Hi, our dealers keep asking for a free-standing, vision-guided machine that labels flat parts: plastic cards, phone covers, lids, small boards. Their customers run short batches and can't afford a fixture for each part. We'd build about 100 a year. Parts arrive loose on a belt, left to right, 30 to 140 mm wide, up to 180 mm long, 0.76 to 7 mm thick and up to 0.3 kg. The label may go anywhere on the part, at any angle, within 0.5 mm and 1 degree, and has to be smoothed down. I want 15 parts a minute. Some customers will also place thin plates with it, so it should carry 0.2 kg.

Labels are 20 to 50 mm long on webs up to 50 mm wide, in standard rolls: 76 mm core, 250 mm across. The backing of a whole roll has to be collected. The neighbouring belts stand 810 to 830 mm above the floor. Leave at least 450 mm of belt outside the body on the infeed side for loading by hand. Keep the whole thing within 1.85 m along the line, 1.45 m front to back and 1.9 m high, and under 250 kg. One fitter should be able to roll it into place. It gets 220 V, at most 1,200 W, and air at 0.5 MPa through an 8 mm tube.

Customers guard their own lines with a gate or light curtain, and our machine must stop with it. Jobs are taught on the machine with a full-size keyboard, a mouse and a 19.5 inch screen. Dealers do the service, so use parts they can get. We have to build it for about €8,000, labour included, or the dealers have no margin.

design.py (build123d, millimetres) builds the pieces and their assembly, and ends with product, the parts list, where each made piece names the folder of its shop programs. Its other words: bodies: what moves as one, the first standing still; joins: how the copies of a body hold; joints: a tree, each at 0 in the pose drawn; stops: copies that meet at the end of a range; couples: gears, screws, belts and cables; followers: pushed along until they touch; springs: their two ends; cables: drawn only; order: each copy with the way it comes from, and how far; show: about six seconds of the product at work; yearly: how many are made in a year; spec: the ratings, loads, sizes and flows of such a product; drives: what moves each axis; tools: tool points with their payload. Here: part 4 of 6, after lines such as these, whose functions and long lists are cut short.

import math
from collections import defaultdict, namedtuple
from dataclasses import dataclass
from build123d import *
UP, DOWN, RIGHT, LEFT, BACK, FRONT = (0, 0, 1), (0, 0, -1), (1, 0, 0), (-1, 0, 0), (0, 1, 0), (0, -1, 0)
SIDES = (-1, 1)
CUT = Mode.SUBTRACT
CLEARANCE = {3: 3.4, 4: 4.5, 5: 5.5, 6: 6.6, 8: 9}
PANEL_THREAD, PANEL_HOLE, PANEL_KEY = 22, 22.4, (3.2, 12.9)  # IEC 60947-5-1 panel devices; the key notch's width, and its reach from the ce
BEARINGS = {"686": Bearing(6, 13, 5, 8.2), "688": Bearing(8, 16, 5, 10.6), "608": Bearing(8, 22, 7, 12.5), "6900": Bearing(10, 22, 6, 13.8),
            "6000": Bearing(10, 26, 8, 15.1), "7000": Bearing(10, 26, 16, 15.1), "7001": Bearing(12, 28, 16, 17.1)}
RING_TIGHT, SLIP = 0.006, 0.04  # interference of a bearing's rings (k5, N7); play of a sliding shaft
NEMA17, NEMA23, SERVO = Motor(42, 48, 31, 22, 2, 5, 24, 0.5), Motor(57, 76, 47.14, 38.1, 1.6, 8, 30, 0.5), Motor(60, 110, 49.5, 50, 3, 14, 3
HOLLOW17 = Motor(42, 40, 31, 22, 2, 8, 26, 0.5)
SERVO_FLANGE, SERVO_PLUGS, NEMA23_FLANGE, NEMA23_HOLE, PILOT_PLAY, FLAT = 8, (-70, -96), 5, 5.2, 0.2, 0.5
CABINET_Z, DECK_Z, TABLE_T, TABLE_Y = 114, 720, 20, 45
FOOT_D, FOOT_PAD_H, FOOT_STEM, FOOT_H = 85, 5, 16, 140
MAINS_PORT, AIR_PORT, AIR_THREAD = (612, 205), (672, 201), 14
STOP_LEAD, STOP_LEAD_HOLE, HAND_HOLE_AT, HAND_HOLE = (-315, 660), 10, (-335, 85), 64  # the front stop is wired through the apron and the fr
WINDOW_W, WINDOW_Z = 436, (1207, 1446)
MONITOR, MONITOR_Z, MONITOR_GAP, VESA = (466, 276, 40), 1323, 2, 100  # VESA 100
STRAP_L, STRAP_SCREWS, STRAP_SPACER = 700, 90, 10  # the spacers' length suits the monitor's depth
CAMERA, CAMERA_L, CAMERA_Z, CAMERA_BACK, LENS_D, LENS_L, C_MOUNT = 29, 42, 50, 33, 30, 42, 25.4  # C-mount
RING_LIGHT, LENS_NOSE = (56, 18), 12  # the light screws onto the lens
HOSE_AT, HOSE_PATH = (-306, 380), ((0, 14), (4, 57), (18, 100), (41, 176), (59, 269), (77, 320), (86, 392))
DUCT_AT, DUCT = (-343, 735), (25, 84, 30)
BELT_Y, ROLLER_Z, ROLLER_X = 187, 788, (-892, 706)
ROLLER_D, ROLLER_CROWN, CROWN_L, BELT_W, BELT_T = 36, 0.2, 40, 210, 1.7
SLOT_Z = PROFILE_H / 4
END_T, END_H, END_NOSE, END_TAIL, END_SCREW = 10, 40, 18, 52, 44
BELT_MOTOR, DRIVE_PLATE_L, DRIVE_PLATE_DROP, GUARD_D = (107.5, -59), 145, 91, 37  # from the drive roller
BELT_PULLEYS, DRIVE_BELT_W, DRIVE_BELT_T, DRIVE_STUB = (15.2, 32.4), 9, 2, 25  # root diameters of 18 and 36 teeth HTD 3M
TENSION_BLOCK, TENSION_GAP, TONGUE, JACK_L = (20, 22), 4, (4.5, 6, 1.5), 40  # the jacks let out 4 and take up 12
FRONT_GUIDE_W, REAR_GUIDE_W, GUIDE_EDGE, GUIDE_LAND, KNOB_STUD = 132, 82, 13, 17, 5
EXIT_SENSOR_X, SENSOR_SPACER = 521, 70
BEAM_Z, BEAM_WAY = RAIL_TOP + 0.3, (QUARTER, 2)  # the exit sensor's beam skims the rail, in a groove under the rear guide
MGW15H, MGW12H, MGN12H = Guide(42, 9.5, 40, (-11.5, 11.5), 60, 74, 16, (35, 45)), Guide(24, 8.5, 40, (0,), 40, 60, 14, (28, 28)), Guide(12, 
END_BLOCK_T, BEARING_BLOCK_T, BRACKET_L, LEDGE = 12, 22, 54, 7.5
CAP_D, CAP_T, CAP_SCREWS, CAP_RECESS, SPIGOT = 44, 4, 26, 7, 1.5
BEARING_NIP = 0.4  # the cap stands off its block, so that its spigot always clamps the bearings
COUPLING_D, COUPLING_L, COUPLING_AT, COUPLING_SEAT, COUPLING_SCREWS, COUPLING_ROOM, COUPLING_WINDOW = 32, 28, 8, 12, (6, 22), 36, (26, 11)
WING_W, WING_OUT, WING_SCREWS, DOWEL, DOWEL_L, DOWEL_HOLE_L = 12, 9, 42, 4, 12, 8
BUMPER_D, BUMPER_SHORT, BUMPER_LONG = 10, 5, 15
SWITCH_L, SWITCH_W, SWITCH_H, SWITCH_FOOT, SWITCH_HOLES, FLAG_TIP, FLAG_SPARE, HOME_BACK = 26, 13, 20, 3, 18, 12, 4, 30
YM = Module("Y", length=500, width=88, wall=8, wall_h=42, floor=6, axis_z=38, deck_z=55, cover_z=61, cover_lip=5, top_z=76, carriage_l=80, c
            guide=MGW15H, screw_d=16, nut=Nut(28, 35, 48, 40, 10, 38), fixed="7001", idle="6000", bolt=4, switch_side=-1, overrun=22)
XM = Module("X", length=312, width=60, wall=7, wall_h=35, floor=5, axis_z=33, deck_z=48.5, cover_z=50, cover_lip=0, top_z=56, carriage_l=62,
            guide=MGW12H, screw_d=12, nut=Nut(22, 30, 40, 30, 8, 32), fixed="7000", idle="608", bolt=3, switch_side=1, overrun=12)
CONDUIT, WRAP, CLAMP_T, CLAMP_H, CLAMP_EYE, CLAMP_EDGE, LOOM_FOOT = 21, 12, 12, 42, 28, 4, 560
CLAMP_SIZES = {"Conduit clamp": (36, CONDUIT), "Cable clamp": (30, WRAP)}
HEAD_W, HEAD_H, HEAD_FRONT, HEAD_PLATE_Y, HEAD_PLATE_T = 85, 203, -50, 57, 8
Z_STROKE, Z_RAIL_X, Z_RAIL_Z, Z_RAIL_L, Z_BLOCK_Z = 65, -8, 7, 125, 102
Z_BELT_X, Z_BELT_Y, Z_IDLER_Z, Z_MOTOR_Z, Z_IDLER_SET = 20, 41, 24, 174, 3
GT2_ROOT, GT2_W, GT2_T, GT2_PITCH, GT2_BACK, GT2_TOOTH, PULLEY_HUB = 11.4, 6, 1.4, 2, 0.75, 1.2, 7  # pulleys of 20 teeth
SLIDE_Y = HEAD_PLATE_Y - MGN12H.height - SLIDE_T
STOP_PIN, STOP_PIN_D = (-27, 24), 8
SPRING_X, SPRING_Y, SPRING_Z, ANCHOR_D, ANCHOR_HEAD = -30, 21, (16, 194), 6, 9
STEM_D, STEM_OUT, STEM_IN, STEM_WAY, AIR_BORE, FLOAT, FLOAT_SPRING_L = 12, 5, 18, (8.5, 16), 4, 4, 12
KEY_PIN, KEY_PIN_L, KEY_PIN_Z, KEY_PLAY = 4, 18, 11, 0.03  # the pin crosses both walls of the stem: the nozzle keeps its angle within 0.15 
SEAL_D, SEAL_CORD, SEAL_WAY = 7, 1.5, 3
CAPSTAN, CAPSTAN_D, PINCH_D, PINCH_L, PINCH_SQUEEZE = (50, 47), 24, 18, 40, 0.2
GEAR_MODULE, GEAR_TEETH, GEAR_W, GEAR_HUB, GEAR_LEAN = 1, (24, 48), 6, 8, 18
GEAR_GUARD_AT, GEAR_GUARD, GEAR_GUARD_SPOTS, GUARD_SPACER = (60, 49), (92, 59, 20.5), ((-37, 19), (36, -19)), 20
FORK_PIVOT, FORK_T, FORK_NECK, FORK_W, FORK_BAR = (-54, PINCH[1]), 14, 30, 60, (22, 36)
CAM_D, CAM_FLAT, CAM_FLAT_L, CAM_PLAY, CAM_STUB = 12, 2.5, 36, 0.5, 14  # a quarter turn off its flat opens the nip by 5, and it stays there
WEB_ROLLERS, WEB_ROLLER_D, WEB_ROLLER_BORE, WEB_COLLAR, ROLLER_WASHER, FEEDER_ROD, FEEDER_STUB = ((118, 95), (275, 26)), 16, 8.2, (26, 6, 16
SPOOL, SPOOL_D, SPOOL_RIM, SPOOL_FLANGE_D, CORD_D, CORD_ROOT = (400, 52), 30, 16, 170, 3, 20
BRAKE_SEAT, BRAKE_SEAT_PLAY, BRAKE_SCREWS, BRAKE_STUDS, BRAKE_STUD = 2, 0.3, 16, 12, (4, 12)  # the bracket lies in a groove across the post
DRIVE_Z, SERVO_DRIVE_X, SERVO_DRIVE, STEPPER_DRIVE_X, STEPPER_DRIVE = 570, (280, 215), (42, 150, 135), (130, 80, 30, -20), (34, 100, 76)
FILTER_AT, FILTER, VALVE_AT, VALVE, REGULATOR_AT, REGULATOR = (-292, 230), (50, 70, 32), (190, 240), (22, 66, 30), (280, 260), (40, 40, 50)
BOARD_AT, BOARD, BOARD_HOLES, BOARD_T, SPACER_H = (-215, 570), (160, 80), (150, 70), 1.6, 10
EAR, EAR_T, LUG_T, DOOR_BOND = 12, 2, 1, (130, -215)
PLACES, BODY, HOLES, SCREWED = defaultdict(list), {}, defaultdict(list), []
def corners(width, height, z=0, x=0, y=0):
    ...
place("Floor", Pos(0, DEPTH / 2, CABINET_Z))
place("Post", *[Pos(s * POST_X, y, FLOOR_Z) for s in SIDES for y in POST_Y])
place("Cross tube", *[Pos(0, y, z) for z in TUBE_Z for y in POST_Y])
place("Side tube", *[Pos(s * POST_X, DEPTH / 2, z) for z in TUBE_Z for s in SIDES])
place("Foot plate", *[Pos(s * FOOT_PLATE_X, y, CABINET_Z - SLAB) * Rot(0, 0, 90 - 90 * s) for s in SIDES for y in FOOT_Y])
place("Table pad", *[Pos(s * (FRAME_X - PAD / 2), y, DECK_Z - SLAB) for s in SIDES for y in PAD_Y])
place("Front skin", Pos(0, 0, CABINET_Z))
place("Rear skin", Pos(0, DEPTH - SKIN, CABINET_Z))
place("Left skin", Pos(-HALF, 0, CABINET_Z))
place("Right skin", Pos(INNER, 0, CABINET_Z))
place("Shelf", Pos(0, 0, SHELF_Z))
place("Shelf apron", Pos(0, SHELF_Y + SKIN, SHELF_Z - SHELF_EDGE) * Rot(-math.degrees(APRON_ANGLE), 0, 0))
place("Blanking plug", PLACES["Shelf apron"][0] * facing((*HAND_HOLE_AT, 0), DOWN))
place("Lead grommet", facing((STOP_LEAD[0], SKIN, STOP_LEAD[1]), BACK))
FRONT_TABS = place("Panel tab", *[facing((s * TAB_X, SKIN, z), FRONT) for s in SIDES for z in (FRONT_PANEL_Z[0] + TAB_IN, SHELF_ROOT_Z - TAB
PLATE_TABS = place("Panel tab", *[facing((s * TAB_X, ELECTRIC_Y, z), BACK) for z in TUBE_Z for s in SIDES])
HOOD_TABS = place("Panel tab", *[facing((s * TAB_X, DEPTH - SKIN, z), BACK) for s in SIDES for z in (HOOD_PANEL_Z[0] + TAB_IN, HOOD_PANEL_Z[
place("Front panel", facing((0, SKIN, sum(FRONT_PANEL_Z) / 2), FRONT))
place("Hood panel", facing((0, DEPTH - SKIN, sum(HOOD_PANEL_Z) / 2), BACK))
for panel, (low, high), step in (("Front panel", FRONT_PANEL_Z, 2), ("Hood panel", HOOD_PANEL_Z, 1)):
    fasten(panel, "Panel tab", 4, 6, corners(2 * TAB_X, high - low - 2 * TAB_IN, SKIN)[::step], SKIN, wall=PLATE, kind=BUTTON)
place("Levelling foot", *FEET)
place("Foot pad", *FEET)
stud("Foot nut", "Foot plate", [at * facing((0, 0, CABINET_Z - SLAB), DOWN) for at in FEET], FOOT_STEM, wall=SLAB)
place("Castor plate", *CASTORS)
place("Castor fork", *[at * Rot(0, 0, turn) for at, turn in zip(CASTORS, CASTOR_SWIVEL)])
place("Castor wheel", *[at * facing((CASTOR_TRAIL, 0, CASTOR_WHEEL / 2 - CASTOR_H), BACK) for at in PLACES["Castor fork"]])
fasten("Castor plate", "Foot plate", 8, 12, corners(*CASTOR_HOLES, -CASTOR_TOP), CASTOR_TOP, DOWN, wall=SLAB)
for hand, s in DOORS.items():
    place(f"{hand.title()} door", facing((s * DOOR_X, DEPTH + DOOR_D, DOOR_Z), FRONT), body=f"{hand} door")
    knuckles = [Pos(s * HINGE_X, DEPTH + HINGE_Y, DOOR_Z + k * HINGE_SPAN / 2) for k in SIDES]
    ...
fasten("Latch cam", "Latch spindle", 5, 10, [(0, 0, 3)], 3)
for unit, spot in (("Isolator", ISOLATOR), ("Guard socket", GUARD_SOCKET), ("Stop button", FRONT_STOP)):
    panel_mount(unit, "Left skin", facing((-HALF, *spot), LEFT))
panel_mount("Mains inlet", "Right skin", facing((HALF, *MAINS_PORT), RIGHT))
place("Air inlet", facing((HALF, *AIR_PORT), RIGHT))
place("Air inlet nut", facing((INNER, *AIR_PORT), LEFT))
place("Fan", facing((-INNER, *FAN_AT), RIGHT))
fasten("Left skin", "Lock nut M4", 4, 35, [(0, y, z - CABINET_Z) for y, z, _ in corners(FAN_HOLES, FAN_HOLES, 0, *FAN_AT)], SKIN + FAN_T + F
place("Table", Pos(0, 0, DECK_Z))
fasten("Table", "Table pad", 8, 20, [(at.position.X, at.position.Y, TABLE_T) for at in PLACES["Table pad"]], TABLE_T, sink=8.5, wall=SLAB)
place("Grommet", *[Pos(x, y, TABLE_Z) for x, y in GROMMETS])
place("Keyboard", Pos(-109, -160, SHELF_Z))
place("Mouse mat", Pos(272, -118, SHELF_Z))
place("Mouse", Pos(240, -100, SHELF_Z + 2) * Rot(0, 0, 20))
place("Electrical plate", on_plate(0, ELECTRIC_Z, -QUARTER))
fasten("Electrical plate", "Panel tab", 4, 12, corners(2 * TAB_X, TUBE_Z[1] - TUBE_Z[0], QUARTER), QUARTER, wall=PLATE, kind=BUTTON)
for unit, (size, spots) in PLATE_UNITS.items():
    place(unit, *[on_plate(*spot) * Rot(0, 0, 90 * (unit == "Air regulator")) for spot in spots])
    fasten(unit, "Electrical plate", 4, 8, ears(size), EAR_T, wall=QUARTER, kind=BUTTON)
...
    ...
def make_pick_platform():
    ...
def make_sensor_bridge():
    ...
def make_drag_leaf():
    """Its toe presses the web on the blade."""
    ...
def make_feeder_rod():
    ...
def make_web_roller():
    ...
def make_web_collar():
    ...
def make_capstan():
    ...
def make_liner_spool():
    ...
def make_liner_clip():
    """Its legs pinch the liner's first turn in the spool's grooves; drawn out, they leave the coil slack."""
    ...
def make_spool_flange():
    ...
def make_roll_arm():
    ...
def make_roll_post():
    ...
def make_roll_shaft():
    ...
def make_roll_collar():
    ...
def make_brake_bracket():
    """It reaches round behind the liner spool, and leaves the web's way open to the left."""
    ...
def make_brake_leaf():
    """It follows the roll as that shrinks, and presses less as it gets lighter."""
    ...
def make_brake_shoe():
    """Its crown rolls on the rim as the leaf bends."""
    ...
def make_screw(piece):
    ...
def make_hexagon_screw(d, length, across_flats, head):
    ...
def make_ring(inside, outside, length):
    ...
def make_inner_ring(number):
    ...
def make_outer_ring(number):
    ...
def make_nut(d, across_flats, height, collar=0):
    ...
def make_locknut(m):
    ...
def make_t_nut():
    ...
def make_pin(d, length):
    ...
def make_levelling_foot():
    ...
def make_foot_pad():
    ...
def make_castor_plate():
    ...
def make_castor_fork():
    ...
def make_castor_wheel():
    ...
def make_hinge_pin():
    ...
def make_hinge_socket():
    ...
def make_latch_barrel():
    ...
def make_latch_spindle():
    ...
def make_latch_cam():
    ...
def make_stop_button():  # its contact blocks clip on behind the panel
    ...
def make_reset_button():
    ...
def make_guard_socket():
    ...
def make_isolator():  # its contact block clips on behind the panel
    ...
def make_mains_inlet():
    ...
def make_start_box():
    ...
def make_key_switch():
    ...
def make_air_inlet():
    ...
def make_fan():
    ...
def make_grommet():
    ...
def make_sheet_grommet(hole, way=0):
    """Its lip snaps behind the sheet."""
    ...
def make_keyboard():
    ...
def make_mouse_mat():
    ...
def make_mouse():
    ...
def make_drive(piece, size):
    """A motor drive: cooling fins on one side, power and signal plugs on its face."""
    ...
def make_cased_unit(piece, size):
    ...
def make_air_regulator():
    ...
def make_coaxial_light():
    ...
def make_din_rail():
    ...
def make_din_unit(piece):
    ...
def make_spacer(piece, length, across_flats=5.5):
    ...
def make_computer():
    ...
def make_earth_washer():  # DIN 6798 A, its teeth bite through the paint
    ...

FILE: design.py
def make_earth_lug():
    with BuildPart() as lug:
        pad(10, 24, 4, 0, LUG_T, (0, 7))
        boss(5, 10, (0, 9, 3), BACK)
        screw_holes("Earth lug")
    return lug.part


def make_monitor():
    with BuildPart() as monitor:
        pad(*MONITOR[:2], 5, MONITOR[2] - 16, MONITOR[2])
        pad(300, 190, 20, 0, MONITOR[2] - 16)
        pad(WINDOW_W - 8, WINDOW_Z[1] - WINDOW_Z[0] - 2, 1, MONITOR[2] - 3, MONITOR[2], (0, sum(WINDOW_Z) / 2 - MONITOR_Z), CUT)
        screw_holes("Monitor")
    return monitor.part


def make_monitor_screen():
    with BuildPart() as screen:
        pad(WINDOW_W - 8, WINDOW_Z[1] - WINDOW_Z[0] - 2, 1, 0, 2)
    return screen.part


def make_camera():
    with BuildPart() as camera:
        pad(CAMERA, CAMERA, 2, 0, CAMERA_L)
        block(-CAMERA / 2, CAMERA / 2, CAMERA / 2, CAMERA_BACK, 4, CAMERA_L - 4)
        bore(C_MOUNT, 6)
        screw_holes("Camera")
    return camera.part


def make_lens():
    with BuildPart() as lens:
        turned([(0, 4), (C_MOUNT, 4), (C_MOUNT, 0), (LENS_D, 0), (LENS_D, -LENS_L), (LENS_D - 4, -LENS_L), (LENS_D - 10, 4 - LENS_L), (0, 4 - LENS_L)])
    return lens.part


def make_ring_light():
    with BuildPart() as light:
        boss(*RING_LIGHT)
        bore(LENS_D - 4, RING_LIGHT[1])
        bore(LENS_D, LENS_NOSE, (0, 0, RING_LIGHT[1]), DOWN)
    return light.part


def make_blow_hose():
    link = 14
    with BuildLine() as path:
        Spline(*[(x, 0, z) for x, z in HOSE_PATH], tangents=(UP, UP))
    line = path.line.edges()[0]
    count = round(line.length / link)
    with BuildPart() as hose:
        boss(12, STUDS["Blow hose"][1], along=DOWN)
        hexagon(19, 0, HOSE_PATH[0][1] + 1)
        with Locations(*[Location(Plane(line @ (k / count), BACK, line % ((k + 0.5) / count))) for k in range(count)]):
            Cone(9.5, 6, link + 2, align=ON_BASE)
        boss(11, 8, (HOSE_PATH[-1][0], 0, HOSE_PATH[-1][1] - 2))
    return hose.part


def make_hose_nozzle():
    with BuildPart() as nozzle:
        turned([(4, 0), (16, 0), (16, 8), (8, 26), (4, 26)])
    return nozzle.part


def make_cable_duct():
    width, length, height = DUCT
    with BuildPart() as duct:
        Box(width, length, height, align=ON_BASE)
        block(1.5 - width / 2, width / 2 - 1.5, -length / 2, length / 2, 1.5, height, CUT)
        with Locations((0, 0, height)), GridLocations(0, 12, 1, 6):
            Box(width, 4, 40, mode=CUT)
        screw_holes("Cable duct")
    return duct.part


def make_belt(d0, d1, span, width, thick):
    """An endless belt on two wheels, along x."""
    lean = math.asin((d0 - d1) / 2 / span)
    with BuildPart() as belt:
        with BuildSketch():
            for grow, mode in ((thick, Mode.ADD), (0, CUT)):
                r0, r1 = d0 / 2 + grow, d1 / 2 + grow
                a, b = (r0 * math.sin(lean), r0 * math.cos(lean)), (span + r1 * math.sin(lean), r1 * math.cos(lean))
                with BuildLine():
                    Line(b, a)
                    ThreePointArc(a, (-r0, 0), (a[0], -a[1]))
                    Line((a[0], -a[1]), (b[0], -b[1]))
                    ThreePointArc((b[0], -b[1]), (span + r1, 0), b)
                make_face(mode=mode)
        extrude(amount=width / 2, both=True)
    return belt.part


def make_pulley(piece, root, belt_w, shaft, hub, hub_l=PULLEY_HUB):
    rim, top = root + 4, hub_l + belt_w + 3
    with BuildPart() as pulley:
        turned([(0, hub_l), (rim, hub_l), (rim, hub_l + 1), (root, hub_l + 1), (root, top - 1), (rim, top - 1), (rim, top), (0, top)])
        if hub_l:
            boss(hub, hub_l)
        bore(shaft, top)
        screw_holes(piece)
    return pulley.part


def make_gear(piece, teeth, shaft, phase):
    """A stock spur gear, 20 degree involute."""
    pitch_r = GEAR_MODULE * teeth / 2
    base_r, root_r, tip_r = pitch_r * math.cos(math.radians(20)), pitch_r - 1.25 * GEAR_MODULE, pitch_r + GEAR_MODULE
    involute = lambda r: math.tan(a := math.acos(min(base_r / r, 1))) - a
    half_tooth = lambda r: (math.pi * GEAR_MODULE / 2 - 0.08) / (2 * pitch_r) + involute(pitch_r) - involute(r)
    polar = lambda r, k, s: (r * math.cos(a := 2 * math.pi * (k + phase) / teeth + s * half_tooth(r)), r * math.sin(a))
    with BuildPart() as gear:
        with BuildSketch():
            with BuildLine():
                for k in range(teeth):
                    for s in SIDES:
                        ThreePointArc(*[polar(r, k, s) for r in (root_r, pitch_r, tip_r)])
                    Line(polar(tip_r, k, -1), polar(tip_r, k, 1))
                    Line(polar(root_r, k, 1), polar(root_r, k + 1, -1))
            make_face()
        extrude(amount=GEAR_W, dir=UP)
        boss(18, GEAR_W + GEAR_HUB)
        bore(shaft, GEAR_W + GEAR_HUB)
        screw_holes(piece)
    return gear.part


def make_stepper(piece, motor):
    with BuildPart() as stator:
        with BuildSketch() as face:
            Rectangle(motor.square, motor.square)
            chamfer(face.vertices(), 3)
        extrude(amount=-motor.length)
        if motor is NEMA23:  # its screws pass through the flange from behind
            for x, y, _ in corners(motor.square, motor.square):
                pad(19, 19, 4, -motor.length, -NEMA23_FLANGE, (x, y), CUT)
        boss(motor.pilot, motor.pilot_h)
        Hole(motor.shaft / 2 + 0.05)
        bore(motor.square / 2 + 2, motor.length - 16, (0, 0, -8), DOWN)
        screw_holes(piece)
    return stator.part


def make_rotor(motor, tail=0):
    with BuildPart() as rotor:
        boss(motor.shaft, motor.shaft_l + motor.length + tail, (0, 0, motor.shaft_l), DOWN)
        boss(motor.square / 2 + 1, motor.length - 16.2, (0, 0, -8.1), DOWN)
        block(-motor.shaft, motor.flat - motor.shaft / 2, -2.5, 2.5, 6, motor.shaft_l, CUT)
        if tail:
            Hole(AIR_BORE / 2)
            bore(5, 6, (0, 0, -motor.length - tail))
    return rotor.part


def make_servo_motor():
    with BuildPart() as stator:
        with BuildSketch() as face:
            Rectangle(SERVO.square, SERVO.square)
            with GridLocations(SERVO.square, SERVO.square, 2, 2):
                RectangleRounded(22, 22, 5, mode=CUT)
        extrude(amount=-SERVO.length)
        pad(SERVO.square, SERVO.square, 3, -SERVO_FLANGE, 0)
        boss(SERVO.pilot, SERVO.pilot_h)
        Hole(SERVO.shaft / 2 + 0.05)
        bore(SERVO.square / 2 + 2, SERVO.length - 16, (0, 0, -8), DOWN)
        for z in SERVO_PLUGS:  # power and encoder
            block(-9, 9, SERVO.square / 2, SERVO.square / 2 + 10, z - 8, z + 8)
        screw_holes("Servo motor")
    return stator.part


def make_guide_rail(piece, guide, length):
    with BuildPart() as rail:
        block(0, length, -guide.rail_w / 2, guide.rail_w / 2, 0, guide.rail_h)
        for s in SIDES:
            block(0, length, s * guide.rail_w / 2, s * (guide.rail_w / 2 - 1), guide.rail_h - 3.5, guide.rail_h - 1.5, CUT)
        screw_holes(piece)
    return rail.part


def make_guide_block(piece, guide):
    half, gap = guide.block_l / 2, guide.rail_w / 2 + 0.04
    with BuildPart() as runner:
        block(-half, half, -guide.block_w / 2, guide.block_w / 2, 3.4, guide.height)
        block(-half, half, -gap, gap, 0, guide.rail_h + 0.04, CUT)
        for s in SIDES:
            block(-half, half, s * gap, s * (gap - 1), guide.rail_h - 3.46, guide.rail_h - 1.54)
        screw_holes(piece)
    return runner.part


def locknut_seat(m):
    start = m.length + BEARING_BLOCK_T + BEARING_NIP - SPIGOT
    return start, start + 9


def make_ball_screw(m):
    idle, fixed, (thread, thread_end) = BEARINGS[m.idle], BEARINGS[m.fixed], locknut_seat(m)
    tip, near, far = m.length + BEARING_BLOCK_T + COUPLING_AT + COUPLING_SEAT, idle.bore + RING_TIGHT, fixed.bore + RING_TIGHT
    with BuildPart() as spindle:
        turned([(0, -END_BLOCK_T), (near, -END_BLOCK_T), (near, 0), (m.screw_d - 1, 0), (m.screw_d, 0.5), (m.screw_d, thread - fixed.width), (far, thread - fixed.width),
                (far, thread), (fixed.bore, thread), (fixed.bore, thread_end), (fixed.bore - 2, thread_end), (fixed.bore - 2, tip), (0, tip)])
        block(-fixed.bore, FLAT + 1 - fixed.bore / 2, -fixed.bore, fixed.bore, tip - 10, tip, CUT)
    return spindle.part


def make_ball_nut(m):
    with BuildPart() as nut:
        with BuildSketch():
            Circle(m.nut.flange / 2)
            Rectangle(m.nut.flange, m.nut.flats, mode=Mode.INTERSECT)
        extrude(amount=m.nut.flange_t)
        boss(m.nut.d, m.nut.length, along=DOWN)
        Hole(m.screw_d / 2 + 0.05)
        screw_holes(f"{m.name} ball nut")
    return nut.part


def make_coupling(m):
    with BuildPart() as coupling:
        boss(COUPLING_D - 4, COUPLING_L)
        for z in (0, COUPLING_L - COUPLING_SEAT):
            boss(COUPLING_D, COUPLING_SEAT, (0, 0, z))
        bore(BEARINGS[m.fixed].bore - 2, COUPLING_L)
        bore(SERVO.shaft, COUPLING_L, (0, 0, COUPLING_SEAT))
        screw_holes(f"{m.name} coupling")
    return coupling.part


def make_slot_switch():
    with BuildPart() as switch:
        pad(SWITCH_L, SWITCH_W, 2, 0, SWITCH_FOOT)
        Box(7, SWITCH_W, SWITCH_H, align=ON_BASE)
        block(-4, 4, -2.5, 2.5, FLAG_TIP - 3, SWITCH_H, CUT)
        screw_holes("Slot switch")
    return switch.part


# Parts that screw in by a stud: its thread and length
STUDS = {"Short bumper": (3, 4), "Long bumper": (3, 4), "Stop pin": (6, 8), "Upper anchor": (4, 7), "Lower anchor": (3, 6), "Air throttle": (4, 4), "Fibre head": (4, 13),
         "Idler stud": (5, 15), "Board spacer": (3, 5), "Guard spacer": (3, 5), "Strap spacer": (4, 6), "Blow hose": (12, TABLE_T + 6), "Guide knob": (KNOB_STUD, 10), "Union stem": (5, 4)}


def make_studded(piece, d, length, head=0):
    with BuildPart() as pin:
        boss(d, length)
        if head:
            boss(head, 1.5, (0, 0, length))
        boss(*STUDS[piece], along=DOWN)
    return pin.part


def make_air_throttle():
    with BuildPart() as throttle:
        turned([(0, 0), (8, 0), (8, 4), (13, 4), (13, 18), (8, 18), (8, 26), (12, 26), (12, 38), (0, 38)])
        boss(*STUDS["Air throttle"], along=DOWN)
    return throttle.part


def make_idler_stud():
    seat = HEAD_PLATE_Y - Z_BELT_Y - GT2_W / 2 - 1.6
    with BuildPart() as pin:
        turned([(0, 0), (8, 0), (8, seat), (5, seat), (5, seat + GT2_W + 3.2), (8, seat + GT2_W + 3.2), (8, seat + GT2_W + 6), (0, seat + GT2_W + 6)])
        boss(*STUDS["Idler stud"], along=DOWN)
    return pin.part


def make_union_stem():
    with BuildPart() as stem:
        boss(*STUDS["Union stem"], along=DOWN)
        hexagon(10, 0, 5)
        boss(7, 14)
        boss(8.5, 1.5, (0, 0, 9))
        Hole(2.5 / 2)
    return stem.part


def make_union_elbow():
    with BuildPart() as elbow:
        boss(12, 20, (0, 0, 5.05))
        boss(10, 16, (0, 0, 19), FRONT)
        bore(7.1, 9.1, (0, 0, 5))
        bore(8.6, 1.6, (0, 0, 8.95))
        bore(AIR_BORE, 21)
        bore(AIR_BORE - 0.5, 16, (0, 0, 19), FRONT)
    return elbow.part


def make_shaft_seal():
    with BuildPart() as seal:
        Torus((SEAL_D - SEAL_CORD) / 2, SEAL_CORD / 2)
    return seal.part

def make_clamp(piece):  # two halves that the screws draw together
    width, eye = CLAMP_SIZES[piece]
    with BuildPart() as clamp:
        pad(width, CLAMP_T, 2, 0, CLAMP_H)
        bore(eye, CLAMP_T, (0, -CLAMP_T / 2, CLAMP_EYE), BACK)
        screw_holes(piece)
    return clamp.part


def make_guide_knob():
    with BuildPart() as knob:
        turned([(0, 0), (16, 0), (13, 14), (23, 19), (23, 24), (20, 25), (0, 25)])
        with Locations((0, 0, 22)), PolarLocations(13, 6):
            Cylinder(3.5, 14, mode=CUT)
        boss(*STUDS["Guide knob"], along=DOWN)
    return knob.part


def make_thumb_screw():
    with BuildPart() as thumb:
        boss(4, 15)
        boss(13, 6, (0, 0, 15))
    return thumb.part


def make_exit_sensor():
    """It sees the edge of each part that leaves, to count them and to find a blocked outfeed; the upper camera stops the belt at each part."""
    with BuildPart() as sensor:
        pad(50, 40, 2, 0, 18, (0, 14))
        pad(20, 8, 2, 0, 1, (0, BEAM_Z - ROLLER_Z - SLOT_Z), CUT)
        screw_holes("Exit sensor")
    return sensor.part


def make_cable_clip():
    with BuildPart() as clip:
        pad(24, 15, 2, 0, END_T)
        screw_holes("Cable clip")
    return clip.part


def make_pinch_roller():
    with BuildPart() as roller:
        Cylinder(PINCH_D / 2, PINCH_L)
        Cylinder(FEEDER_ROD / 2 + 2, PINCH_L + 2)
        Hole(FEEDER_ROD / 2 + 0.05)
    return roller.part


def make_nip_knob():
    with BuildPart() as knob:
        turned([(0, 0), (18, 0), (18, 14), (32, 18), (32, 26), (28, 28), (0, 28)])
        with Locations((0, 0, 22)), PolarLocations(18, 6):
            Cylinder(5, 18, mode=CUT)
        bore(FEEDER_ROD, CAM_STUB + 1)
        screw_holes("Nip knob")
    return knob.part


def make_slip_clutch():  # its pulley turns between two sprung friction discs that the nut sets
    with BuildPart() as clutch:
        add(make_pulley("Slip clutch", CORD_ROOT, CORD_D, FEEDER_ROD, 18))
        boss(26, 6, (0, 0, PULLEY_HUB + CORD_D + 3))
        boss(16, 16, (0, 0, PULLEY_HUB + CORD_D + 3))
        boss(24, 5, (0, 0, PULLEY_HUB + CORD_D + 14))
        Hole(FEEDER_ROD / 2)
    return clutch.part


def copies(piece, shape):
    return [at * shape for at in PLACES[piece]]


if __name__ == "__main__":
    assembly = Compound(children=[
        *copies("Floor", make_floor()),  # Floor
        *copies("Post", make_post()),  # Post
        *copies("Cross tube", make_cross_tube()),  # Cross tube
        *copies("Side tube", make_side_tube()),  # Side tube
        *copies("Foot plate", make_foot_plate()),  # Foot plate
        *copies("Table pad", make_table_pad()),  # Table pad
        *copies("Front skin", make_front_skin()),  # Front skin
        *copies("Rear skin", make_rear_skin()),  # Rear skin
        *copies("Left skin", make_left_skin()),  # Left skin
        *copies("Right skin", make_right_skin()),  # Right skin
        *copies("Shelf", make_shelf()),  # Shelf
        *copies("Shelf apron", make_shelf_apron()),  # Shelf apron
        *copies("Blanking plug", make_sheet_grommet(HAND_HOLE)),  # Blanking plug
        *copies("Lead grommet", make_sheet_grommet(STOP_LEAD_HOLE, 6)),  # Lead grommet
        *copies("Panel tab", make_panel_tab()),  # Panel tab
        *copies("Front panel", make_front_panel()),  # Front panel
        *copies("Hood panel", make_hood_panel()),  # Hood panel
        *copies("Levelling foot", make_levelling_foot()),  # Levelling foot
        *copies("Foot pad", make_foot_pad()),  # Foot pad
        *copies("Foot nut", make_nut(FOOT_STEM, 24, 8)),  # Foot nut
        *copies("Castor plate", make_castor_plate()),  # Castor plate
        *copies("Castor fork", make_castor_fork()),  # Castor fork
        *copies("Castor wheel", make_castor_wheel()),  # Castor wheel
        *copies("Left door", make_left_door()),  # Left door
        *copies("Hinge pin", make_hinge_pin()),  # Hinge pin
        *copies("Hinge socket", make_hinge_socket()),  # Hinge socket
        *copies("Latch barrel", make_latch_barrel()),  # Latch barrel
        *copies("Ring nut", make_nut(PANEL_THREAD, 27, 5)),  # Ring nut
        *copies("Latch spindle", make_latch_spindle()),  # Latch spindle
        *copies("Latch cam", make_latch_cam()),  # Latch cam
        *copies("Right door", make_right_door()),  # Right door
        *copies("Stop button", make_stop_button()),  # Stop button
        *copies("Reset button", make_reset_button()),  # Reset button
        *copies("Guard socket", make_guard_socket()),  # Guard socket
        *copies("Isolator", make_isolator()),  # Isolator
        *copies("Mains inlet", make_mains_inlet()),  # Mains inlet
        *copies("Start box", make_start_box()),  # Start box
        *copies("Key switch", make_key_switch()),  # Key switch
        *copies("Air inlet", make_air_inlet()),  # Air inlet
        *copies("Air inlet nut", make_nut(AIR_THREAD, 17, 4)),  # Air inlet nut
        *copies("Fan", make_fan()),  # Fan
        *copies("Lock nut M4", make_nut(4, 7, 3.2, 1.8)),  # Lock nut M4
        *copies("Table", make_table()),  # Table
        *copies("Grommet", make_grommet()),  # Grommet
        *copies("Keyboard", make_keyboard()),  # Keyboard
        *copies("Mouse mat", make_mouse_mat()),  # Mouse mat
        *copies("Mouse", make_mouse()),  # Mouse
        *copies("Electrical plate", make_electrical_plate()),  # Electrical plate
        *copies("Servo drive", make_drive("Servo drive", SERVO_DRIVE)),  # Servo drive
        *copies("Stepper drive", make_drive("Stepper drive", STEPPER_DRIVE)),  # Stepper drive
        *copies("Mains filter", make_cased_unit("Mains filter", FILTER)),  # Mains filter
        *copies("Blow valve", make_cased_unit("Blow valve", VALVE)),  # Blow valve
        *copies("Air regulator", make_air_regulator()),  # Air regulator
        *copies("DIN rail", make_din_rail()),  # DIN rail
        *copies("Breaker", make_din_unit("Breaker")),  # Breaker
        *copies("Contactor", make_din_unit("Contactor")),  # Contactor
        *copies("Safety relay", make_din_unit("Safety relay")),  # Safety relay
        *copies("Power supply", make_din_unit("Power supply")),  # Power supply
        *copies("Terminal row", make_din_unit("Terminal row")),  # Terminal row
        *copies("Fuse row", make_din_unit("Fuse row")),  # Fuse row
        *copies("Interface board", make_interface_board()),  # Interface board
        *copies("Board spacer", make_spacer("Board spacer", SPACER_H)),  # Board spacer
        *copies("Computer", make_computer()),  # Computer
        *copies("Column", make_column()),  # Column
        *copies("Sill", make_sill()),  # Sill
        *copies("Fascia", make_fascia()),  # Fascia
        *copies("Rear fascia", make_rear_fascia()),  # Rear fascia
        *copies("Gusset cheek", make_gusset_cheek()),  # Gusset cheek
        *copies("Gusset strip", make_gusset_strip()),  # Gusset strip
        *copies("Bay ceiling", make_bay_ceiling()),  # Bay ceiling
        *copies("Soffit", make_soffit()),  # Soffit
        *copies("Soffit panel", make_soffit_panel()),  # Soffit panel
        *copies("Hood shell", make_hood_shell()),  # Hood shell
        *copies("Hood top", make_hood_top()),  # Hood top
        *copies("Monitor strap", make_monitor_strap()),  # Monitor strap
        *copies("Strap spacer", make_spacer("Strap spacer", STRAP_SPACER, 7)),  # Strap spacer
        *copies("Monitor", make_monitor()),  # Monitor
        *copies("Monitor screen", make_monitor_screen()),  # Monitor screen
        *copies("Camera arm", make_camera_arm()),  # Camera arm
        *copies("Camera bracket", make_camera_bracket()),  # Camera bracket
        *copies("Camera", make_camera()),  # Camera
        *copies("Lower lens", make_lens()),  # Lower lens
        *copies("Upper lens", make_lens()),  # Upper lens
        *copies("Ring light", make_ring_light()),  # Ring light
        *copies("Coaxial light", make_coaxial_light()),  # Coaxial light
        *copies("Blow hose", make_blow_hose()),  # Blow hose
        *copies("Hose nozzle", make_hose_nozzle()),  # Hose nozzle
        *copies("Cable duct", make_cable_duct()),  # Cable duct
        *copies("Amplifier plate", make_amplifier_plate()),  # Amplifier plate
        *copies("Fibre amplifier", make_cased_unit("Fibre amplifier", AMPLIFIER)),  # Fibre amplifier
        *copies("Conveyor rail", make_conveyor_rail()),  # Conveyor rail
        *copies("Belt bed", make_belt_bed()),  # Belt bed
        *copies("T nut", make_t_nut()),  # T nut
        *copies("Conveyor tie", make_conveyor_tie()),  # Conveyor tie
        *copies("End plate", make_end_plate()),  # End plate
        *copies("Drive plate", make_drive_plate()),  # Drive plate
        *copies("Tension block", make_tension_block()),  # Tension block
        *copies("Jack nut", make_nut(4, 7, 3.2)),  # Jack nut
        *copies("Hexagon screw M4x40", make_hexagon_screw(4, JACK_L, 7, 2.8)),  # Hexagon screw M4x40
        *copies("Drive roller", make_drive_roller()),  # Drive roller
        *copies("Idle roller", make_idle_roller()),  # Idle roller
        *copies("Bearing 6900 outer", make_outer_ring("6900")),  # Bearing 6900 outer
        *copies("Bearing 6900 inner", make_inner_ring("6900")),  # Bearing 6900 inner
        *copies("Conveyor belt", make_belt(ROLLER_D, ROLLER_D, ROLLER_X[1] - ROLLER_X[0], BELT_W, BELT_T)),  # Conveyor belt
        *copies("Belt motor", make_stepper("Belt motor", NEMA23)),  # Belt motor
        *copies("Belt motor shaft", make_rotor(NEMA23)),  # Belt motor shaft
        *copies("Motor pulley", make_pulley("Motor pulley", BELT_PULLEYS[0], DRIVE_BELT_W, NEMA23.shaft, 19)),  # Motor pulley
        *copies("Roller pulley", make_pulley("Roller pulley", BELT_PULLEYS[1], DRIVE_BELT_W, NEMA23.shaft, 19)),  # Roller pulley
        *copies("Drive belt", make_belt(*BELT_PULLEYS[::-1], math.hypot(*BELT_MOTOR), DRIVE_BELT_W, DRIVE_BELT_T)),  # Drive belt
        *copies("Drive guard", make_drive_guard()),  # Drive guard
        *copies("Conveyor seat", make_conveyor_seat()),  # Conveyor seat
        *copies("Conveyor bracket", make_conveyor_bracket()),  # Conveyor bracket
        *copies("Front guide", make_front_guide()),  # Front guide
        *copies("Guide knob", make_guide_knob()),  # Guide knob
        *copies("Rear guide", make_rear_guide()),  # Rear guide
        *copies("Exit sensor", make_exit_sensor()),  # Exit sensor
        *copies("Sensor spacer", make_ring(CLEARANCE[5], 10, SENSOR_SPACER)),  # Sensor spacer
        *copies("Cable clip", make_cable_clip()),  # Cable clip
        *copies("Press post", make_press_post()),  # Press post
        *copies("Press rod", make_press_rod()),  # Press rod
        *copies("Press arm", make_press_arm()),  # Press arm
        *copies("Press core", make_press_core()),  # Press core
        *copies("Press sleeve", make_press_sleeve()),  # Press sleeve
        *copies("Bearing 686 outer", make_outer_ring("686")),  # Bearing 686 outer
        *copies("Bearing 686 inner", make_inner_ring("686")),  # Bearing 686 inner
        *copies("Riser", make_riser()),  # Riser
        *copies("Y beam", make_y_beam()),  # Y beam
        *copies("Y channel", make_y_channel()),  # Y channel
        *copies("Y rail", make_guide_rail("Y rail", YM.guide, YM.length - 4)),  # Y rail
        *copies("Y end block", make_y_end_block()),  # Y end block
        *copies("Y bearing block", make_y_bearing_block()),  # Y bearing block
        *copies("Y bearing cap", make_y_bearing_cap()),  # Y bearing cap
        *copies("Y motor bracket", make_y_motor_bracket()),  # Y motor bracket
        *copies("Y cover", make_y_cover()),  # Y cover
        *copies("Y guide block", make_guide_block("Y guide block", YM.guide)),  # Y guide block
        *copies("Y carriage", make_y_carriage()),  # Y carriage
        *copies("Y ball nut", make_ball_nut(YM)),  # Y ball nut
        *copies("Y flag", make_y_flag()),  # Y flag
        *copies("Y ball screw", make_ball_screw(YM)),  # Y ball screw
        *copies("Y locknut", make_locknut(YM)),  # Y locknut
        *copies("Y coupling", make_coupling(YM)),  # Y coupling
        *copies("Bearing 6000 outer", make_outer_ring("6000")),  # Bearing 6000 outer
        *copies("Bearing 6000 inner", make_inner_ring("6000")),  # Bearing 6000 inner
        *copies("Bearing 7001 outer", make_outer_ring("7001")),  # Bearing 7001 outer
        *copies("Bearing 7001 inner", make_inner_ring("7001")),  # Bearing 7001 inner
        *copies("Servo motor", make_servo_motor()),  # Servo motor
        *copies("Servo shaft", make_rotor(SERVO)),  # Servo shaft
        *copies("Slot switch", make_slot_switch()),  # Slot switch
        *copies("Short bumper", make_studded("Short bumper", BUMPER_D, BUMPER_SHORT)),  # Short bumper
        *copies("Long bumper", make_studded("Long bumper", BUMPER_D, BUMPER_LONG)),  # Long bumper
        *copies("Dowel", make_pin(DOWEL, DOWEL_L)),  # Dowel
        *copies("X beam", make_x_beam()),  # X beam
        *copies("X channel", make_x_channel()),  # X channel
        *copies("X rail", make_guide_rail("X rail", XM.guide, XM.length - 4)),  # X rail
        *copies("X end block", make_x_end_block()),  # X end block
        *copies("X bearing block", make_x_bearing_block()),  # X bearing block
        *copies("X bearing cap", make_x_bearing_cap()),  # X bearing cap
        *copies("X motor bracket", make_x_motor_bracket()),  # X motor bracket
        *copies("X cover", make_x_cover()),  # X cover
        *copies("X guide block", make_guide_block("X guide block", XM.guide)),  # X guide block
        *copies("X carriage", make_x_carriage()),  # X carriage
        *copies("X ball nut", make_ball_nut(XM)),  # X ball nut
        *copies("X flag", make_x_flag()),  # X flag
        *copies("X ball screw", make_ball_screw(XM)),  # X ball screw
        *copies("X locknut", make_locknut(XM)),  # X locknut
        *copies("X coupling", make_coupling(XM)),  # X coupling
        *copies("Bearing 608 outer", make_outer_ring("608")),  # Bearing 608 outer
        *copies("Bearing 608 inner", make_inner_ring("608")),  # Bearing 608 inner
        *copies("Bearing 7000 outer", make_outer_ring("7000")),  # Bearing 7000 outer
        *copies("Bearing 7000 inner", make_inner_ring("7000")),  # Bearing 7000 inner
        *copies("Saddle", make_saddle()),  # Saddle
        *copies("Head plate", make_head_plate()),  # Head plate
        *copies("Ejector", make_cased_unit("Ejector", EJECTOR)),  # Ejector
        *copies("Z rail", make_guide_rail("Z rail", MGN12H, Z_RAIL_L)),  # Z rail
        *copies("Z guide block", make_guide_block("Z guide block", MGN12H)),  # Z guide block
        *copies("Z slide", make_z_slide()),  # Z slide
        *copies("Stepper motor", make_stepper("Stepper motor", NEMA17)),  # Stepper motor
        *copies("Stepper shaft", make_rotor(NEMA17)),  # Stepper shaft
        *copies("Z pulley", make_pulley("Z pulley", GT2_ROOT, GT2_W, NEMA17.shaft, 16)),  # Z pulley
        *copies("Idler stud", make_idler_stud()),  # Idler stud
        *copies("Lock nut M5", make_nut(5, 8, 4.7, 1.5)),  # Lock nut M5
        *copies("Z idler", make_pulley("Z idler", GT2_ROOT, GT2_W, 5.1, 0, 0)),  # Z idler
        *copies("Z belt", make_belt(GT2_ROOT, GT2_ROOT, Z_MOTOR_Z - Z_IDLER_Z, GT2_W, GT2_T)),  # Z belt
        *copies("Belt clamp", make_belt_clamp()),  # Belt clamp
        *copies("Stop pin", make_studded("Stop pin", STOP_PIN_D, 25)),  # Stop pin
        *copies("Upper anchor", make_studded("Upper anchor", ANCHOR_D, HEAD_PLATE_Y - SPRING_Y + 8, ANCHOR_HEAD)),  # Upper anchor
        *copies("Lower anchor", make_studded("Lower anchor", ANCHOR_D, SLIDE_Y - SPRING_Y + 8, ANCHOR_HEAD)),  # Lower anchor
        *copies("Lift spring", make_lift_spring()),  # Lift spring
        *copies("Z flag", make_z_flag()),  # Z flag
        *copies("Motor shelf", make_motor_shelf()),  # Motor shelf
        *copies("R motor", make_stepper("R motor", HOLLOW17)),  # R motor
        *copies("R shaft", make_rotor(HOLLOW17, R_TAIL)),  # R shaft
        *copies("Union stem", make_union_stem()),  # Union stem
        *copies("Union elbow", make_union_elbow()),  # Union elbow
        *copies("Nozzle holder", make_nozzle_holder()),  # Nozzle holder
        *copies("Shaft seal", make_shaft_seal()),  # Shaft seal
        *copies("Key pin", make_pin(KEY_PIN, KEY_PIN_L)),  # Key pin
        *copies("Float spring", make_float_spring()),  # Float spring
        *copies("Nozzle", make_nozzle()),  # Nozzle
        *copies("Nozzle pad", make_nozzle_pad()),  # Nozzle pad
        *copies("Head cover", make_head_cover()),  # Head cover
        *copies("Head cheek", make_head_cheek()),  # Head cheek
        *copies("Edge strip", make_edge_strip()),  # Edge strip
        *copies("Air throttle", make_air_throttle()),  # Air throttle
        *copies("Cable clamp", make_clamp("Cable clamp")),  # Cable clamp
        *copies("Conduit clamp", make_clamp("Conduit clamp")),  # Conduit clamp
        *copies("Feeder base", make_feeder_base()),  # Feeder base
        *copies("Motor cheek", make_motor_cheek()),  # Motor cheek
        *copies("Belt cheek", make_belt_cheek()),  # Belt cheek
        *copies("Platform cheek", make_platform_cheek()),  # Platform cheek
        *copies("Cheek spacer", make_cheek_spacer()),  # Cheek spacer
        *copies("Peel blade", make_peel_blade()),  # Peel blade
        *copies("Pick platform", make_pick_platform()),  # Pick platform
        *copies("Sensor bridge", make_sensor_bridge()),  # Sensor bridge
        *copies("Drag leaf", make_drag_leaf()),  # Drag leaf
        *copies("Fibre head", make_studded("Fibre head", 7, 8)),  # Fibre head
        *copies("Feeder rod", make_feeder_rod()),  # Feeder rod
        *copies("Pinch roller", make_pinch_roller()),  # Pinch roller
        *copies("Pinch fork", make_pinch_fork()),  # Pinch fork
        *copies("Pinch pin", make_pin(FEEDER_ROD, FORK_W)),  # Pinch pin
        *copies("Nip spring", make_nip_spring()),  # Nip spring
        *copies("Nip cam", make_nip_cam()),  # Nip cam
        *copies("Nip knob", make_nip_knob()),  # Nip knob
        *copies("Web roller", make_web_roller()),  # Web roller
        *copies("Web collar", make_web_collar()),  # Web collar
        *copies("Roller washer", make_ring(4.3, *ROLLER_WASHER)),  # Roller washer
        *copies("Capstan", make_capstan()),  # Capstan
        *copies("Liner spool", make_liner_spool()),  # Liner spool
        *copies("Spool flange", make_spool_flange()),  # Spool flange
        *copies("Liner clip", make_liner_clip()),  # Liner clip
        *copies("Feed pinion", make_gear("Feed pinion", GEAR_TEETH[0], NEMA17.shaft, 0.5)),  # Feed pinion
        *copies("Feed gear", make_gear("Feed gear", GEAR_TEETH[1], FEEDER_ROD, 0)),  # Feed gear
        *copies("Cord pulley", make_pulley("Cord pulley", CORD_ROOT, CORD_D, FEEDER_ROD, 18)),  # Cord pulley
        *copies("Slip clutch", make_slip_clutch()),  # Slip clutch
        *copies("Slip belt", make_belt(CORD_ROOT, CORD_ROOT, math.dist(CAPSTAN, SPOOL), CORD_D, CORD_D)),  # Slip belt
        *copies("Bearing 688 outer", make_outer_ring("688")),  # Bearing 688 outer
        *copies("Bearing 688 inner", make_inner_ring("688")),  # Bearing 688 inner
        *copies("Spool bracket", make_spool_bracket()),  # Spool bracket
        *copies("Gear guard", make_gear_guard()),  # Gear guard
        *copies("Guard spacer", make_spacer("Guard spacer", GUARD_SPACER)),  # Guard spacer
        *copies("Roll arm", make_roll_arm()),  # Roll arm
        *copies("Roll post", make_roll_post()),  # Roll post
        *copies("Roll shaft", make_roll_shaft()),  # Roll shaft
        *copies("Roll collar", make_roll_collar()),  # Roll collar
        *copies("Thumb screw", make_thumb_screw()),  # Thumb screw
        *copies("Brake bracket", make_brake_bracket()),  # Brake bracket
        *copies("Brake stud", make_pin(*BRAKE_STUD)),  # Brake stud
        *copies("Brake leaf", make_brake_leaf()),  # Brake leaf
        *copies("Brake shoe", make_brake_shoe()),  # Brake shoe
        *copies("Earth washer", make_earth_washer()),  # Earth washer
        *copies("Earth lug", make_earth_lug()),  # Earth lug
        *copies("Button screw M3x6", make_screw("Button screw M3x6")),  # Button screw M3x6
        *copies("Button screw M3x10", make_screw("Button screw M3x10")),  # Button screw M3x10
        *copies("Button screw M3x12", make_screw("Button screw M3x12")),  # Button screw M3x12
        *copies("Button screw M3x20", make_screw("Button screw M3x20")),  # Button screw M3x20
        *copies("Button screw M4x6", make_screw("Button screw M4x6")),  # Button screw M4x6
        *copies("Button screw M4x8", make_screw("Button screw M4x8")),  # Button screw M4x8
        *copies("Button screw M4x10", make_screw("Button screw M4x10")),  # Button screw M4x10
        *copies("Button screw M4x12", make_screw("Button screw M4x12")),  # Button screw M4x12
        *copies("Button screw M4x16", make_screw("Button screw M4x16")),  # Button screw M4x16
        *copies("Button screw M4x20", make_screw("Button screw M4x20")),  # Button screw M4x20
        *copies("Button screw M4x35", make_screw("Button screw M4x35")),  # Button screw M4x35
        *copies("Button screw M5x6", make_screw("Button screw M5x6")),  # Button screw M5x6
        *copies("Button screw M5x8", make_screw("Button screw M5x8")),  # Button screw M5x8
        *copies("Button screw M5x25", make_screw("Button screw M5x25")),  # Button screw M5x25
        *copies("Cap screw M3x8", make_screw("Cap screw M3x8")),  # Cap screw M3x8
        *copies("Cap screw M3x10", make_screw("Cap screw M3x10")),  # Cap screw M3x10
        *copies("Cap screw M3x12", make_screw("Cap screw M3x12")),  # Cap screw M3x12
        *copies("Cap screw M3x25", make_screw("Cap screw M3x25")),  # Cap screw M3x25
        *copies("Cap screw M3x30", make_screw("Cap screw M3x30")),  # Cap screw M3x30
        *copies("Cap screw M3x40", make_screw("Cap screw M3x40")),  # Cap screw M3x40
        *copies("Cap screw M4x8", make_screw("Cap screw M4x8")),  # Cap screw M4x8
        *copies("Cap screw M4x10", make_screw("Cap screw M4x10")),  # Cap screw M4x10
        *copies("Cap screw M4x12", make_screw("Cap screw M4x12")),  # Cap screw M4x12
        *copies("Cap screw M4x16", make_screw("Cap screw M4x16")),  # Cap screw M4x16
        *copies("Cap screw M4x25", make_screw("Cap screw M4x25")),  # Cap screw M4x25
        *copies("Cap screw M4x30", make_screw("Cap screw M4x30")),  # Cap screw M4x30
        *copies("Cap screw M5x10", make_screw("Cap screw M5x10")),  # Cap screw M5x10
        *copies("Cap screw M5x12", make_screw("Cap screw M5x12")),  # Cap screw M5x12
        *copies("Cap screw M5x16", make_screw("Cap screw M5x16")),  # Cap screw M5x16
        *copies("Cap screw M5x25", make_screw("Cap screw M5x25")),  # Cap screw M5x25
        *copies("Cap screw M5x30", make_screw("Cap screw M5x30")),  # Cap screw M5x30
        *copies("Cap screw M5x70", make_screw("Cap screw M5x70")),  # Cap screw M5x70
        *copies("Cap screw M5x90", make_screw("Cap screw M5x90")),  # Cap screw M5x90
        *copies("Cap screw M6x16", make_screw("Cap screw M6x16")),  # Cap screw M6x16
        *copies("Cap screw M6x25", make_screw("Cap screw M6x25")),  # Cap screw M6x25
        *copies("Cap screw M6x30", make_screw("Cap screw M6x30")),  # Cap screw M6x30
        *copies("Cap screw M8x12", make_screw("Cap screw M8x12")),  # Cap screw M8x12
        *copies("Cap screw M8x16", make_screw("Cap screw M8x16")),  # Cap screw M8x16
        *copies("Cap screw M8x20", make_screw("Cap screw M8x20")),  # Cap screw M8x20
        *copies("Cap screw M8x35", make_screw("Cap screw M8x35")),  # Cap screw M8x35
        *copies("Set screw M3x5", make_screw("Set screw M3x5")),  # Set screw M3x5
        *copies("Set screw M4x5", make_screw("Set screw M4x5")),  # Set screw M4x5
        *copies("Set screw M4x10", make_screw("Set screw M4x10")),  # Set screw M4x10
        *copies("Set screw M4x12", make_screw("Set screw M4x12")),  # Set screw M4x12
        *copies("Set screw M4x30", make_screw("Set screw M4x30")),  # Set screw M4x30
        *copies("Set screw M5x6", make_screw("Set screw M5x6")),  # Set screw M5x6
        *copies("Set screw M6x8", make_screw("Set screw M6x8")),  # Set screw M6x8
    ])

# ---------------------------------------------------------------- the product

WHITE, BLACK_ANODISED, CLEAR_ANODISED = "#e4e7e0 paint", "black anodised", "anodised aluminium"
MADE = {
    ("mild steel S235", WHITE): ["Post", "Cross tube", "Side tube", "Column", "Sill", "Foot plate", "Table pad", "Panel tab", "Camera arm"],
    ("steel DC01", WHITE): ["Floor", "Front skin", "Rear skin", "Left skin", "Right skin", "Shelf", "Shelf apron", "Front panel", "Hood panel", "Left door", "Right door", "Fascia", "Rear fascia",
                            "Gusset cheek", "Gusset strip", "Bay ceiling", "Soffit", "Soffit panel", "Hood shell", "Hood top", "Monitor strap", "Camera bracket"],
    ("aluminium 5052-H32", "aluminium"): ["Electrical plate"],
    ("FR4", "green plastic"): ["Interface board"],
    ("aluminium 6061-T6", "grey anodised"): ["Table", "Amplifier plate"],
    ("aluminium 6061-T6", CLEAR_ANODISED): ["End plate", "Drive plate", "Tension block", "Drive roller", "Idle roller", "Conveyor seat", "Conveyor bracket", "Press arm",
                                            "Riser", "Z slide", "Belt clamp", "Nozzle holder", "Feeder base", "Motor cheek", "Belt cheek", "Platform cheek", "Cheek spacer", "Pinch fork",
                                            "Web collar", "Sensor bridge", "Liner spool", "Spool bracket", "Roll post", "Roll collar"],
    ("aluminium 6061-T6", BLACK_ANODISED): [*[f"{n} {piece}" for n in "YX" for piece in ("beam", "end block", "bearing block", "motor bracket", "carriage")],
                                            "Saddle", "Head plate", "Motor shelf", "Front guide", "Rear guide", "Press post", "Roll arm"],
    ("aluminium 6061-T6", "dark grey paint"): ["Pick platform"],  # its finish is a PTFE coat
    ("aluminium 6063-T6", CLEAR_ANODISED): ["Conveyor rail", "Conveyor tie"],
    ("aluminium 6063-T6", BLACK_ANODISED): ["Y channel", "X channel"],
    ("aluminium 5052-H32", BLACK_ANODISED): ["Y cover", "X cover", "Y flag", "X flag", "Z flag", "Gear guard", "Spool flange", "Brake bracket"],
    ("aluminium 5052-H32", "#d9dad4 paint"): ["Head cover", "Head cheek", "Drive guard"],
    ("stainless steel 304", "stainless steel"): ["Belt bed"],
    ("stainless steel 303", "stainless steel"): ["Nozzle", "Feeder rod", "Capstan", "Nip cam"],
    ("alloy steel 42CrMo4", "blackened steel"): ["Press rod"],
    ("free-cutting steel 11SMnPb30", "blackened steel"): ["Press core", "Y bearing cap", "X bearing cap"],
    ("alloy steel 42CrMo4", "chrome"): ["Roll shaft"],
    ("stainless steel 420", "stainless steel"): ["Peel blade"],
    ("stainless spring steel 301", "stainless steel"): ["Drag leaf", "Liner clip", "Brake leaf"],
    ("acetal (POM)", "white plastic"): ["Web roller"],
    ("silicone", "#7566bd rubber"): ["Press sleeve"],
    ("silicone", "black rubber"): ["Nozzle pad"],
    ("felt", "grey felt"): ["Brake shoe"],
}

STEEL, BLACK, GREY, ALLOY, RUBBER = "steel", "black plastic", "light grey plastic", "aluminium", "black rubber"
# What is sold as one unit: its pieces, each with finish and grams
BOUGHT = {
    "levelling foot M16, 85 base with rubber pad": {"Levelling foot": ("chrome", 420), "Foot pad": ("#b4502a rubber", 30)},
    "swivel castor 75, 100 kg": {"Castor plate": ("zinc steel", 190), "Castor fork": ("zinc steel", 260), "Castor wheel": ("#cfd0b4 plastic", 130)},
    "weld-on lift-off hinge 10 x 60": {"Hinge pin": (WHITE, 25), "Hinge socket": (WHITE, 16)},
    "quarter-turn latch M22 with locking wing knob and detent": {"Latch barrel": ("chrome", 35), "Latch spindle": ("chrome", 30), "Latch cam": ("zinc steel", 18)},
    "panel nut M22x1.5": {"Ring nut": ("zinc steel", 8)},
    "panel nut M14x1": {"Air inlet nut": ("zinc steel", 4)},
    "emergency stop button 22 mm, two NC contacts, 24 V": {"Stop button": ("red plastic", 60)},
    "reset push button 22 mm, one NO contact, 24 V": {"Reset button": ("blue plastic", 30)},
    "panel socket M12, eight poles, 24 V, for a 22 mm hole": {"Guard socket": (BLACK, 25)},
    "rotary isolator switch 22 mm, two poles, 250 V 16 A": {"Isolator": (BLACK, 90)},
    "locking mains inlet 250 V 16 A": {"Mains inlet": (BLACK, 25)},
    "start push button in a box, 24 V": {"Start box": (GREY, 70)},
    "key switch 22 mm, 24 V": {"Key switch": ("chrome", 50)},
    "bulkhead push-in fitting for 8 mm tube": {"Air inlet": (BLACK, 20)},
    "fan 120 x 25, 24 V 3 W, with finger guard": {"Fan": (BLACK, 160)},
    "cable grommet 40": {"Grommet": (RUBBER, 8)},
    "cable grommet 10": {"Lead grommet": (RUBBER, 0.5)},
    "blanking grommet 64": {"Blanking plug": ("light grey rubber", 18)},
    "USB keyboard, full size": {"Keyboard": ("#2a2b2d plastic", 520)},
    "mouse mat 228 x 200": {"Mouse mat": (RUBBER, 70)},
    "USB mouse": {"Mouse": ("#333538 plastic", 90)},
    "servo drive 220 V 400 W, 2.8 A, 8.4 A peak, with STO input": {"Servo drive": ("dark grey plastic", 900)},
    "stepper drive 24 V 4.2 A": {"Stepper drive": (BLACK, 230)},
    "mains filter 250 V 10 A": {"Mains filter": ("zinc steel", 220)},
    "solenoid valve 2/2, 24 V 3 W": {"Blow valve": (ALLOY, 120)},
    "air filter-regulator G1/4 with gauge": {"Air regulator": (ALLOY, 260)},
    "top-hat rail EN 60715 35 x 7.5": {"DIN rail": ("zinc steel", 165)},
    "circuit breaker, two poles, C10 230 V": {"Breaker": (GREY, 220)},
    "contactor, three poles and a mirror contact, 18 A, coil 24 V": {"Contactor": (GREY, 380)},
    "safety relay 24 V for stop buttons and a guard, two channels, monitored reset, instant and delayed contacts": {"Safety relay": ("yellow plastic", 350)},
    "power supply 220 V to 24 V 240 W": {"Power supply": (ALLOY, 1000)},
    "rail terminal blocks 2.5 mm2 with fuses": {"Terminal row": ("grey plastic", 180)},
    "rail fuse terminals 24 V with 0 V terminals, fuses 5 x 20: four T3.15 A, T2 A, T1 A": {"Fuse row": ("grey plastic", 150)},
    "hexagon spacer M3 x 10, male and female": {"Board spacer": ("brass", 2)},
    "hexagon spacer M3 x 20, male and female": {"Guard spacer": ("brass", 4)},
    "hexagon spacer M4 x 10, male and female": {"Strap spacer": ("zinc steel", 3)},
    "industrial PC 220 V 120 W with two PoE ports and eight-axis motion card": {"Computer": ("dark grey paint", 5000)},
    "earth ring terminal M4": {"Earth lug": ("brass", 3)},
    "toothed lock washer DIN 6798 A 4.3": {"Earth washer": ("zinc steel", 0.12)},
    "monitor 19.5 inch, VESA 100, 220 V 20 W": {"Monitor": (BLACK, 1800), "Monitor screen": ("#454a45 plastic", 500)},
    "GigE PoE camera 29 x 29, 5 MP, C-mount, with mounting block": {"Camera": (BLACK, 110)},
    "C-mount lens 16 mm": {"Lower lens": (BLACK, 60)},
    "C-mount lens 16 mm with threaded nose": {"Upper lens": (BLACK, 60)},
    "LED ring light 56, 24 V 4 W": {"Ring light": (BLACK, 70)},
    "LED coaxial light 56, 24 V 4 W": {"Coaxial light": (BLACK, 150)},
    "segmented air hose 1/4 inch with round nozzle": {"Blow hose": ("#4a45a8 plastic", 60), "Hose nozzle": ("#c8622c plastic", 4)},
    "slotted wiring duct 25 x 30": {"Cable duct": (BLACK, 14)},
    "fibre sensor amplifier 24 V": {"Fibre amplifier": (BLACK, 45)},
    "reflective fibre head M4": {"Fibre head": (STEEL, 4)},
    "sliding T nut M5, slot 6": {"T nut": ("zinc steel", 2)},

    "endless antistatic PU conveyor belt 210 x 1.7": {"Conveyor belt": ("#3b3f40 rubber", 1420)},
    "stepper motor NEMA 23 x 76, 1.8 N m, 3 A": {"Belt motor": ("grey paint", 800), "Belt motor shaft": (STEEL, 280)},
    "stepper motor NEMA 17 x 48, 0.5 N m, 1.7 A": {"Stepper motor": (BLACK, 270), "Stepper shaft": (STEEL, 90)},
    "hollow-shaft stepper motor NEMA 17 x 40 with index encoder, 0.4 N m, 1.5 A": {"R motor": (BLACK, 220), "R shaft": (STEEL, 75)},
    "AC servo motor 60 mm, 220 V 400 W, 1.27 N m, 3000 rpm, 17-bit encoder": {"Servo motor": ("black paint", 950), "Servo shaft": (STEEL, 350)},
    "timing pulley HTD 3M, 18 teeth": {"Motor pulley": (ALLOY, 10)},
    "timing pulley HTD 3M, 36 teeth": {"Roller pulley": (ALLOY, 32)},
    "timing belt HTD 327-3M-9": {"Drive belt": (RUBBER, 8)},
    "timing pulley GT2, 20 teeth": {"Z pulley": (ALLOY, 6)},
    "idler pulley GT2, 20 teeth, on ball bearings with stud": {"Idler stud": (STEEL, 8), "Z idler": (ALLOY, 4)},
    "timing belt 340-2GT-6": {"Z belt": (RUBBER, 3)},
    "round-belt pulley 20": {"Cord pulley": (ALLOY, 9)},
    "adjustable friction slip clutch 0.05 to 0.3 N m with round-belt pulley 20": {"Slip clutch": (STEEL, 55)},
    "PU round belt 3, spliced in place": {"Slip belt": ("green rubber", 7)},
    "spur gear module 1, 24 teeth": {"Feed pinion": (STEEL, 33)},
    "spur gear module 1, 48 teeth": {"Feed gear": (STEEL, 92)},
    "rubber pinch roller 18 x 40 on plain bearings": {"Pinch roller": (RUBBER, 16)},
    "star knob 32, bore 8": {"Nip knob": (BLACK, 16)},
    "wide washer 4.3 x 12 x 1": {"Roller washer": ("stainless steel", 0.8)},
    "star knob M5 x 10": {"Guide knob": (BLACK, 9)},
    "knurled thumb screw M4 x 15": {"Thumb screw": (BLACK, 3)},
    "laser photoelectric sensor 50 x 40 with background suppression, 24 V": {"Exit sensor": (BLACK, 60)},
    "spacer sleeve M5, 10 x 70": {"Sensor spacer": (ALLOY, 10)},
    "cable tie mount for slot 6": {"Cable clip": (BLACK, 3)},
    "conduit clamp 21": {"Conduit clamp": (BLACK, 14)},
    "cable clamp 12": {"Cable clamp": (BLACK, 13)},
    "self-adhesive edge strip": {"Edge strip": (RUBBER, 1)},
    "linear guide MGW15H, 496 long": {"Y rail": (STEEL, 1420), "Y guide block": (STEEL, 215)},
    "linear guide MGW12H, 308 long": {"X rail": (STEEL, 460), "X guide block": (STEEL, 103)},
    "linear guide MGN12H, 125 long": {"Z rail": (STEEL, 81), "Z guide block": (STEEL, 54)},
    "ground ball screw 16 x 20 with flanged nut": {"Y ball screw": (STEEL, 820), "Y ball nut": (STEEL, 200)},
    "ground ball screw 12 x 20 with flanged nut": {"X ball screw": (STEEL, 300), "X ball nut": (STEEL, 115)},
    "bearing locknut M12x1": {"Y locknut": (STEEL, 9)},
    "bearing locknut M10x1": {"X locknut": (STEEL, 8)},
    "single-disc coupling 32 x 28, hubs 12 deep, bores 10 and 14": {"Y coupling": (ALLOY, 45)},
    "single-disc coupling 32 x 28, hubs 12 deep, bores 8 and 14": {"X coupling": (ALLOY, 46)},
    "angular-contact bearing pair 7001 DF": {"Bearing 7001 outer": (STEEL, 30), "Bearing 7001 inner": (STEEL, 14)},
    "angular-contact bearing pair 7000 DF": {"Bearing 7000 outer": (STEEL, 26), "Bearing 7000 inner": (STEEL, 12)},
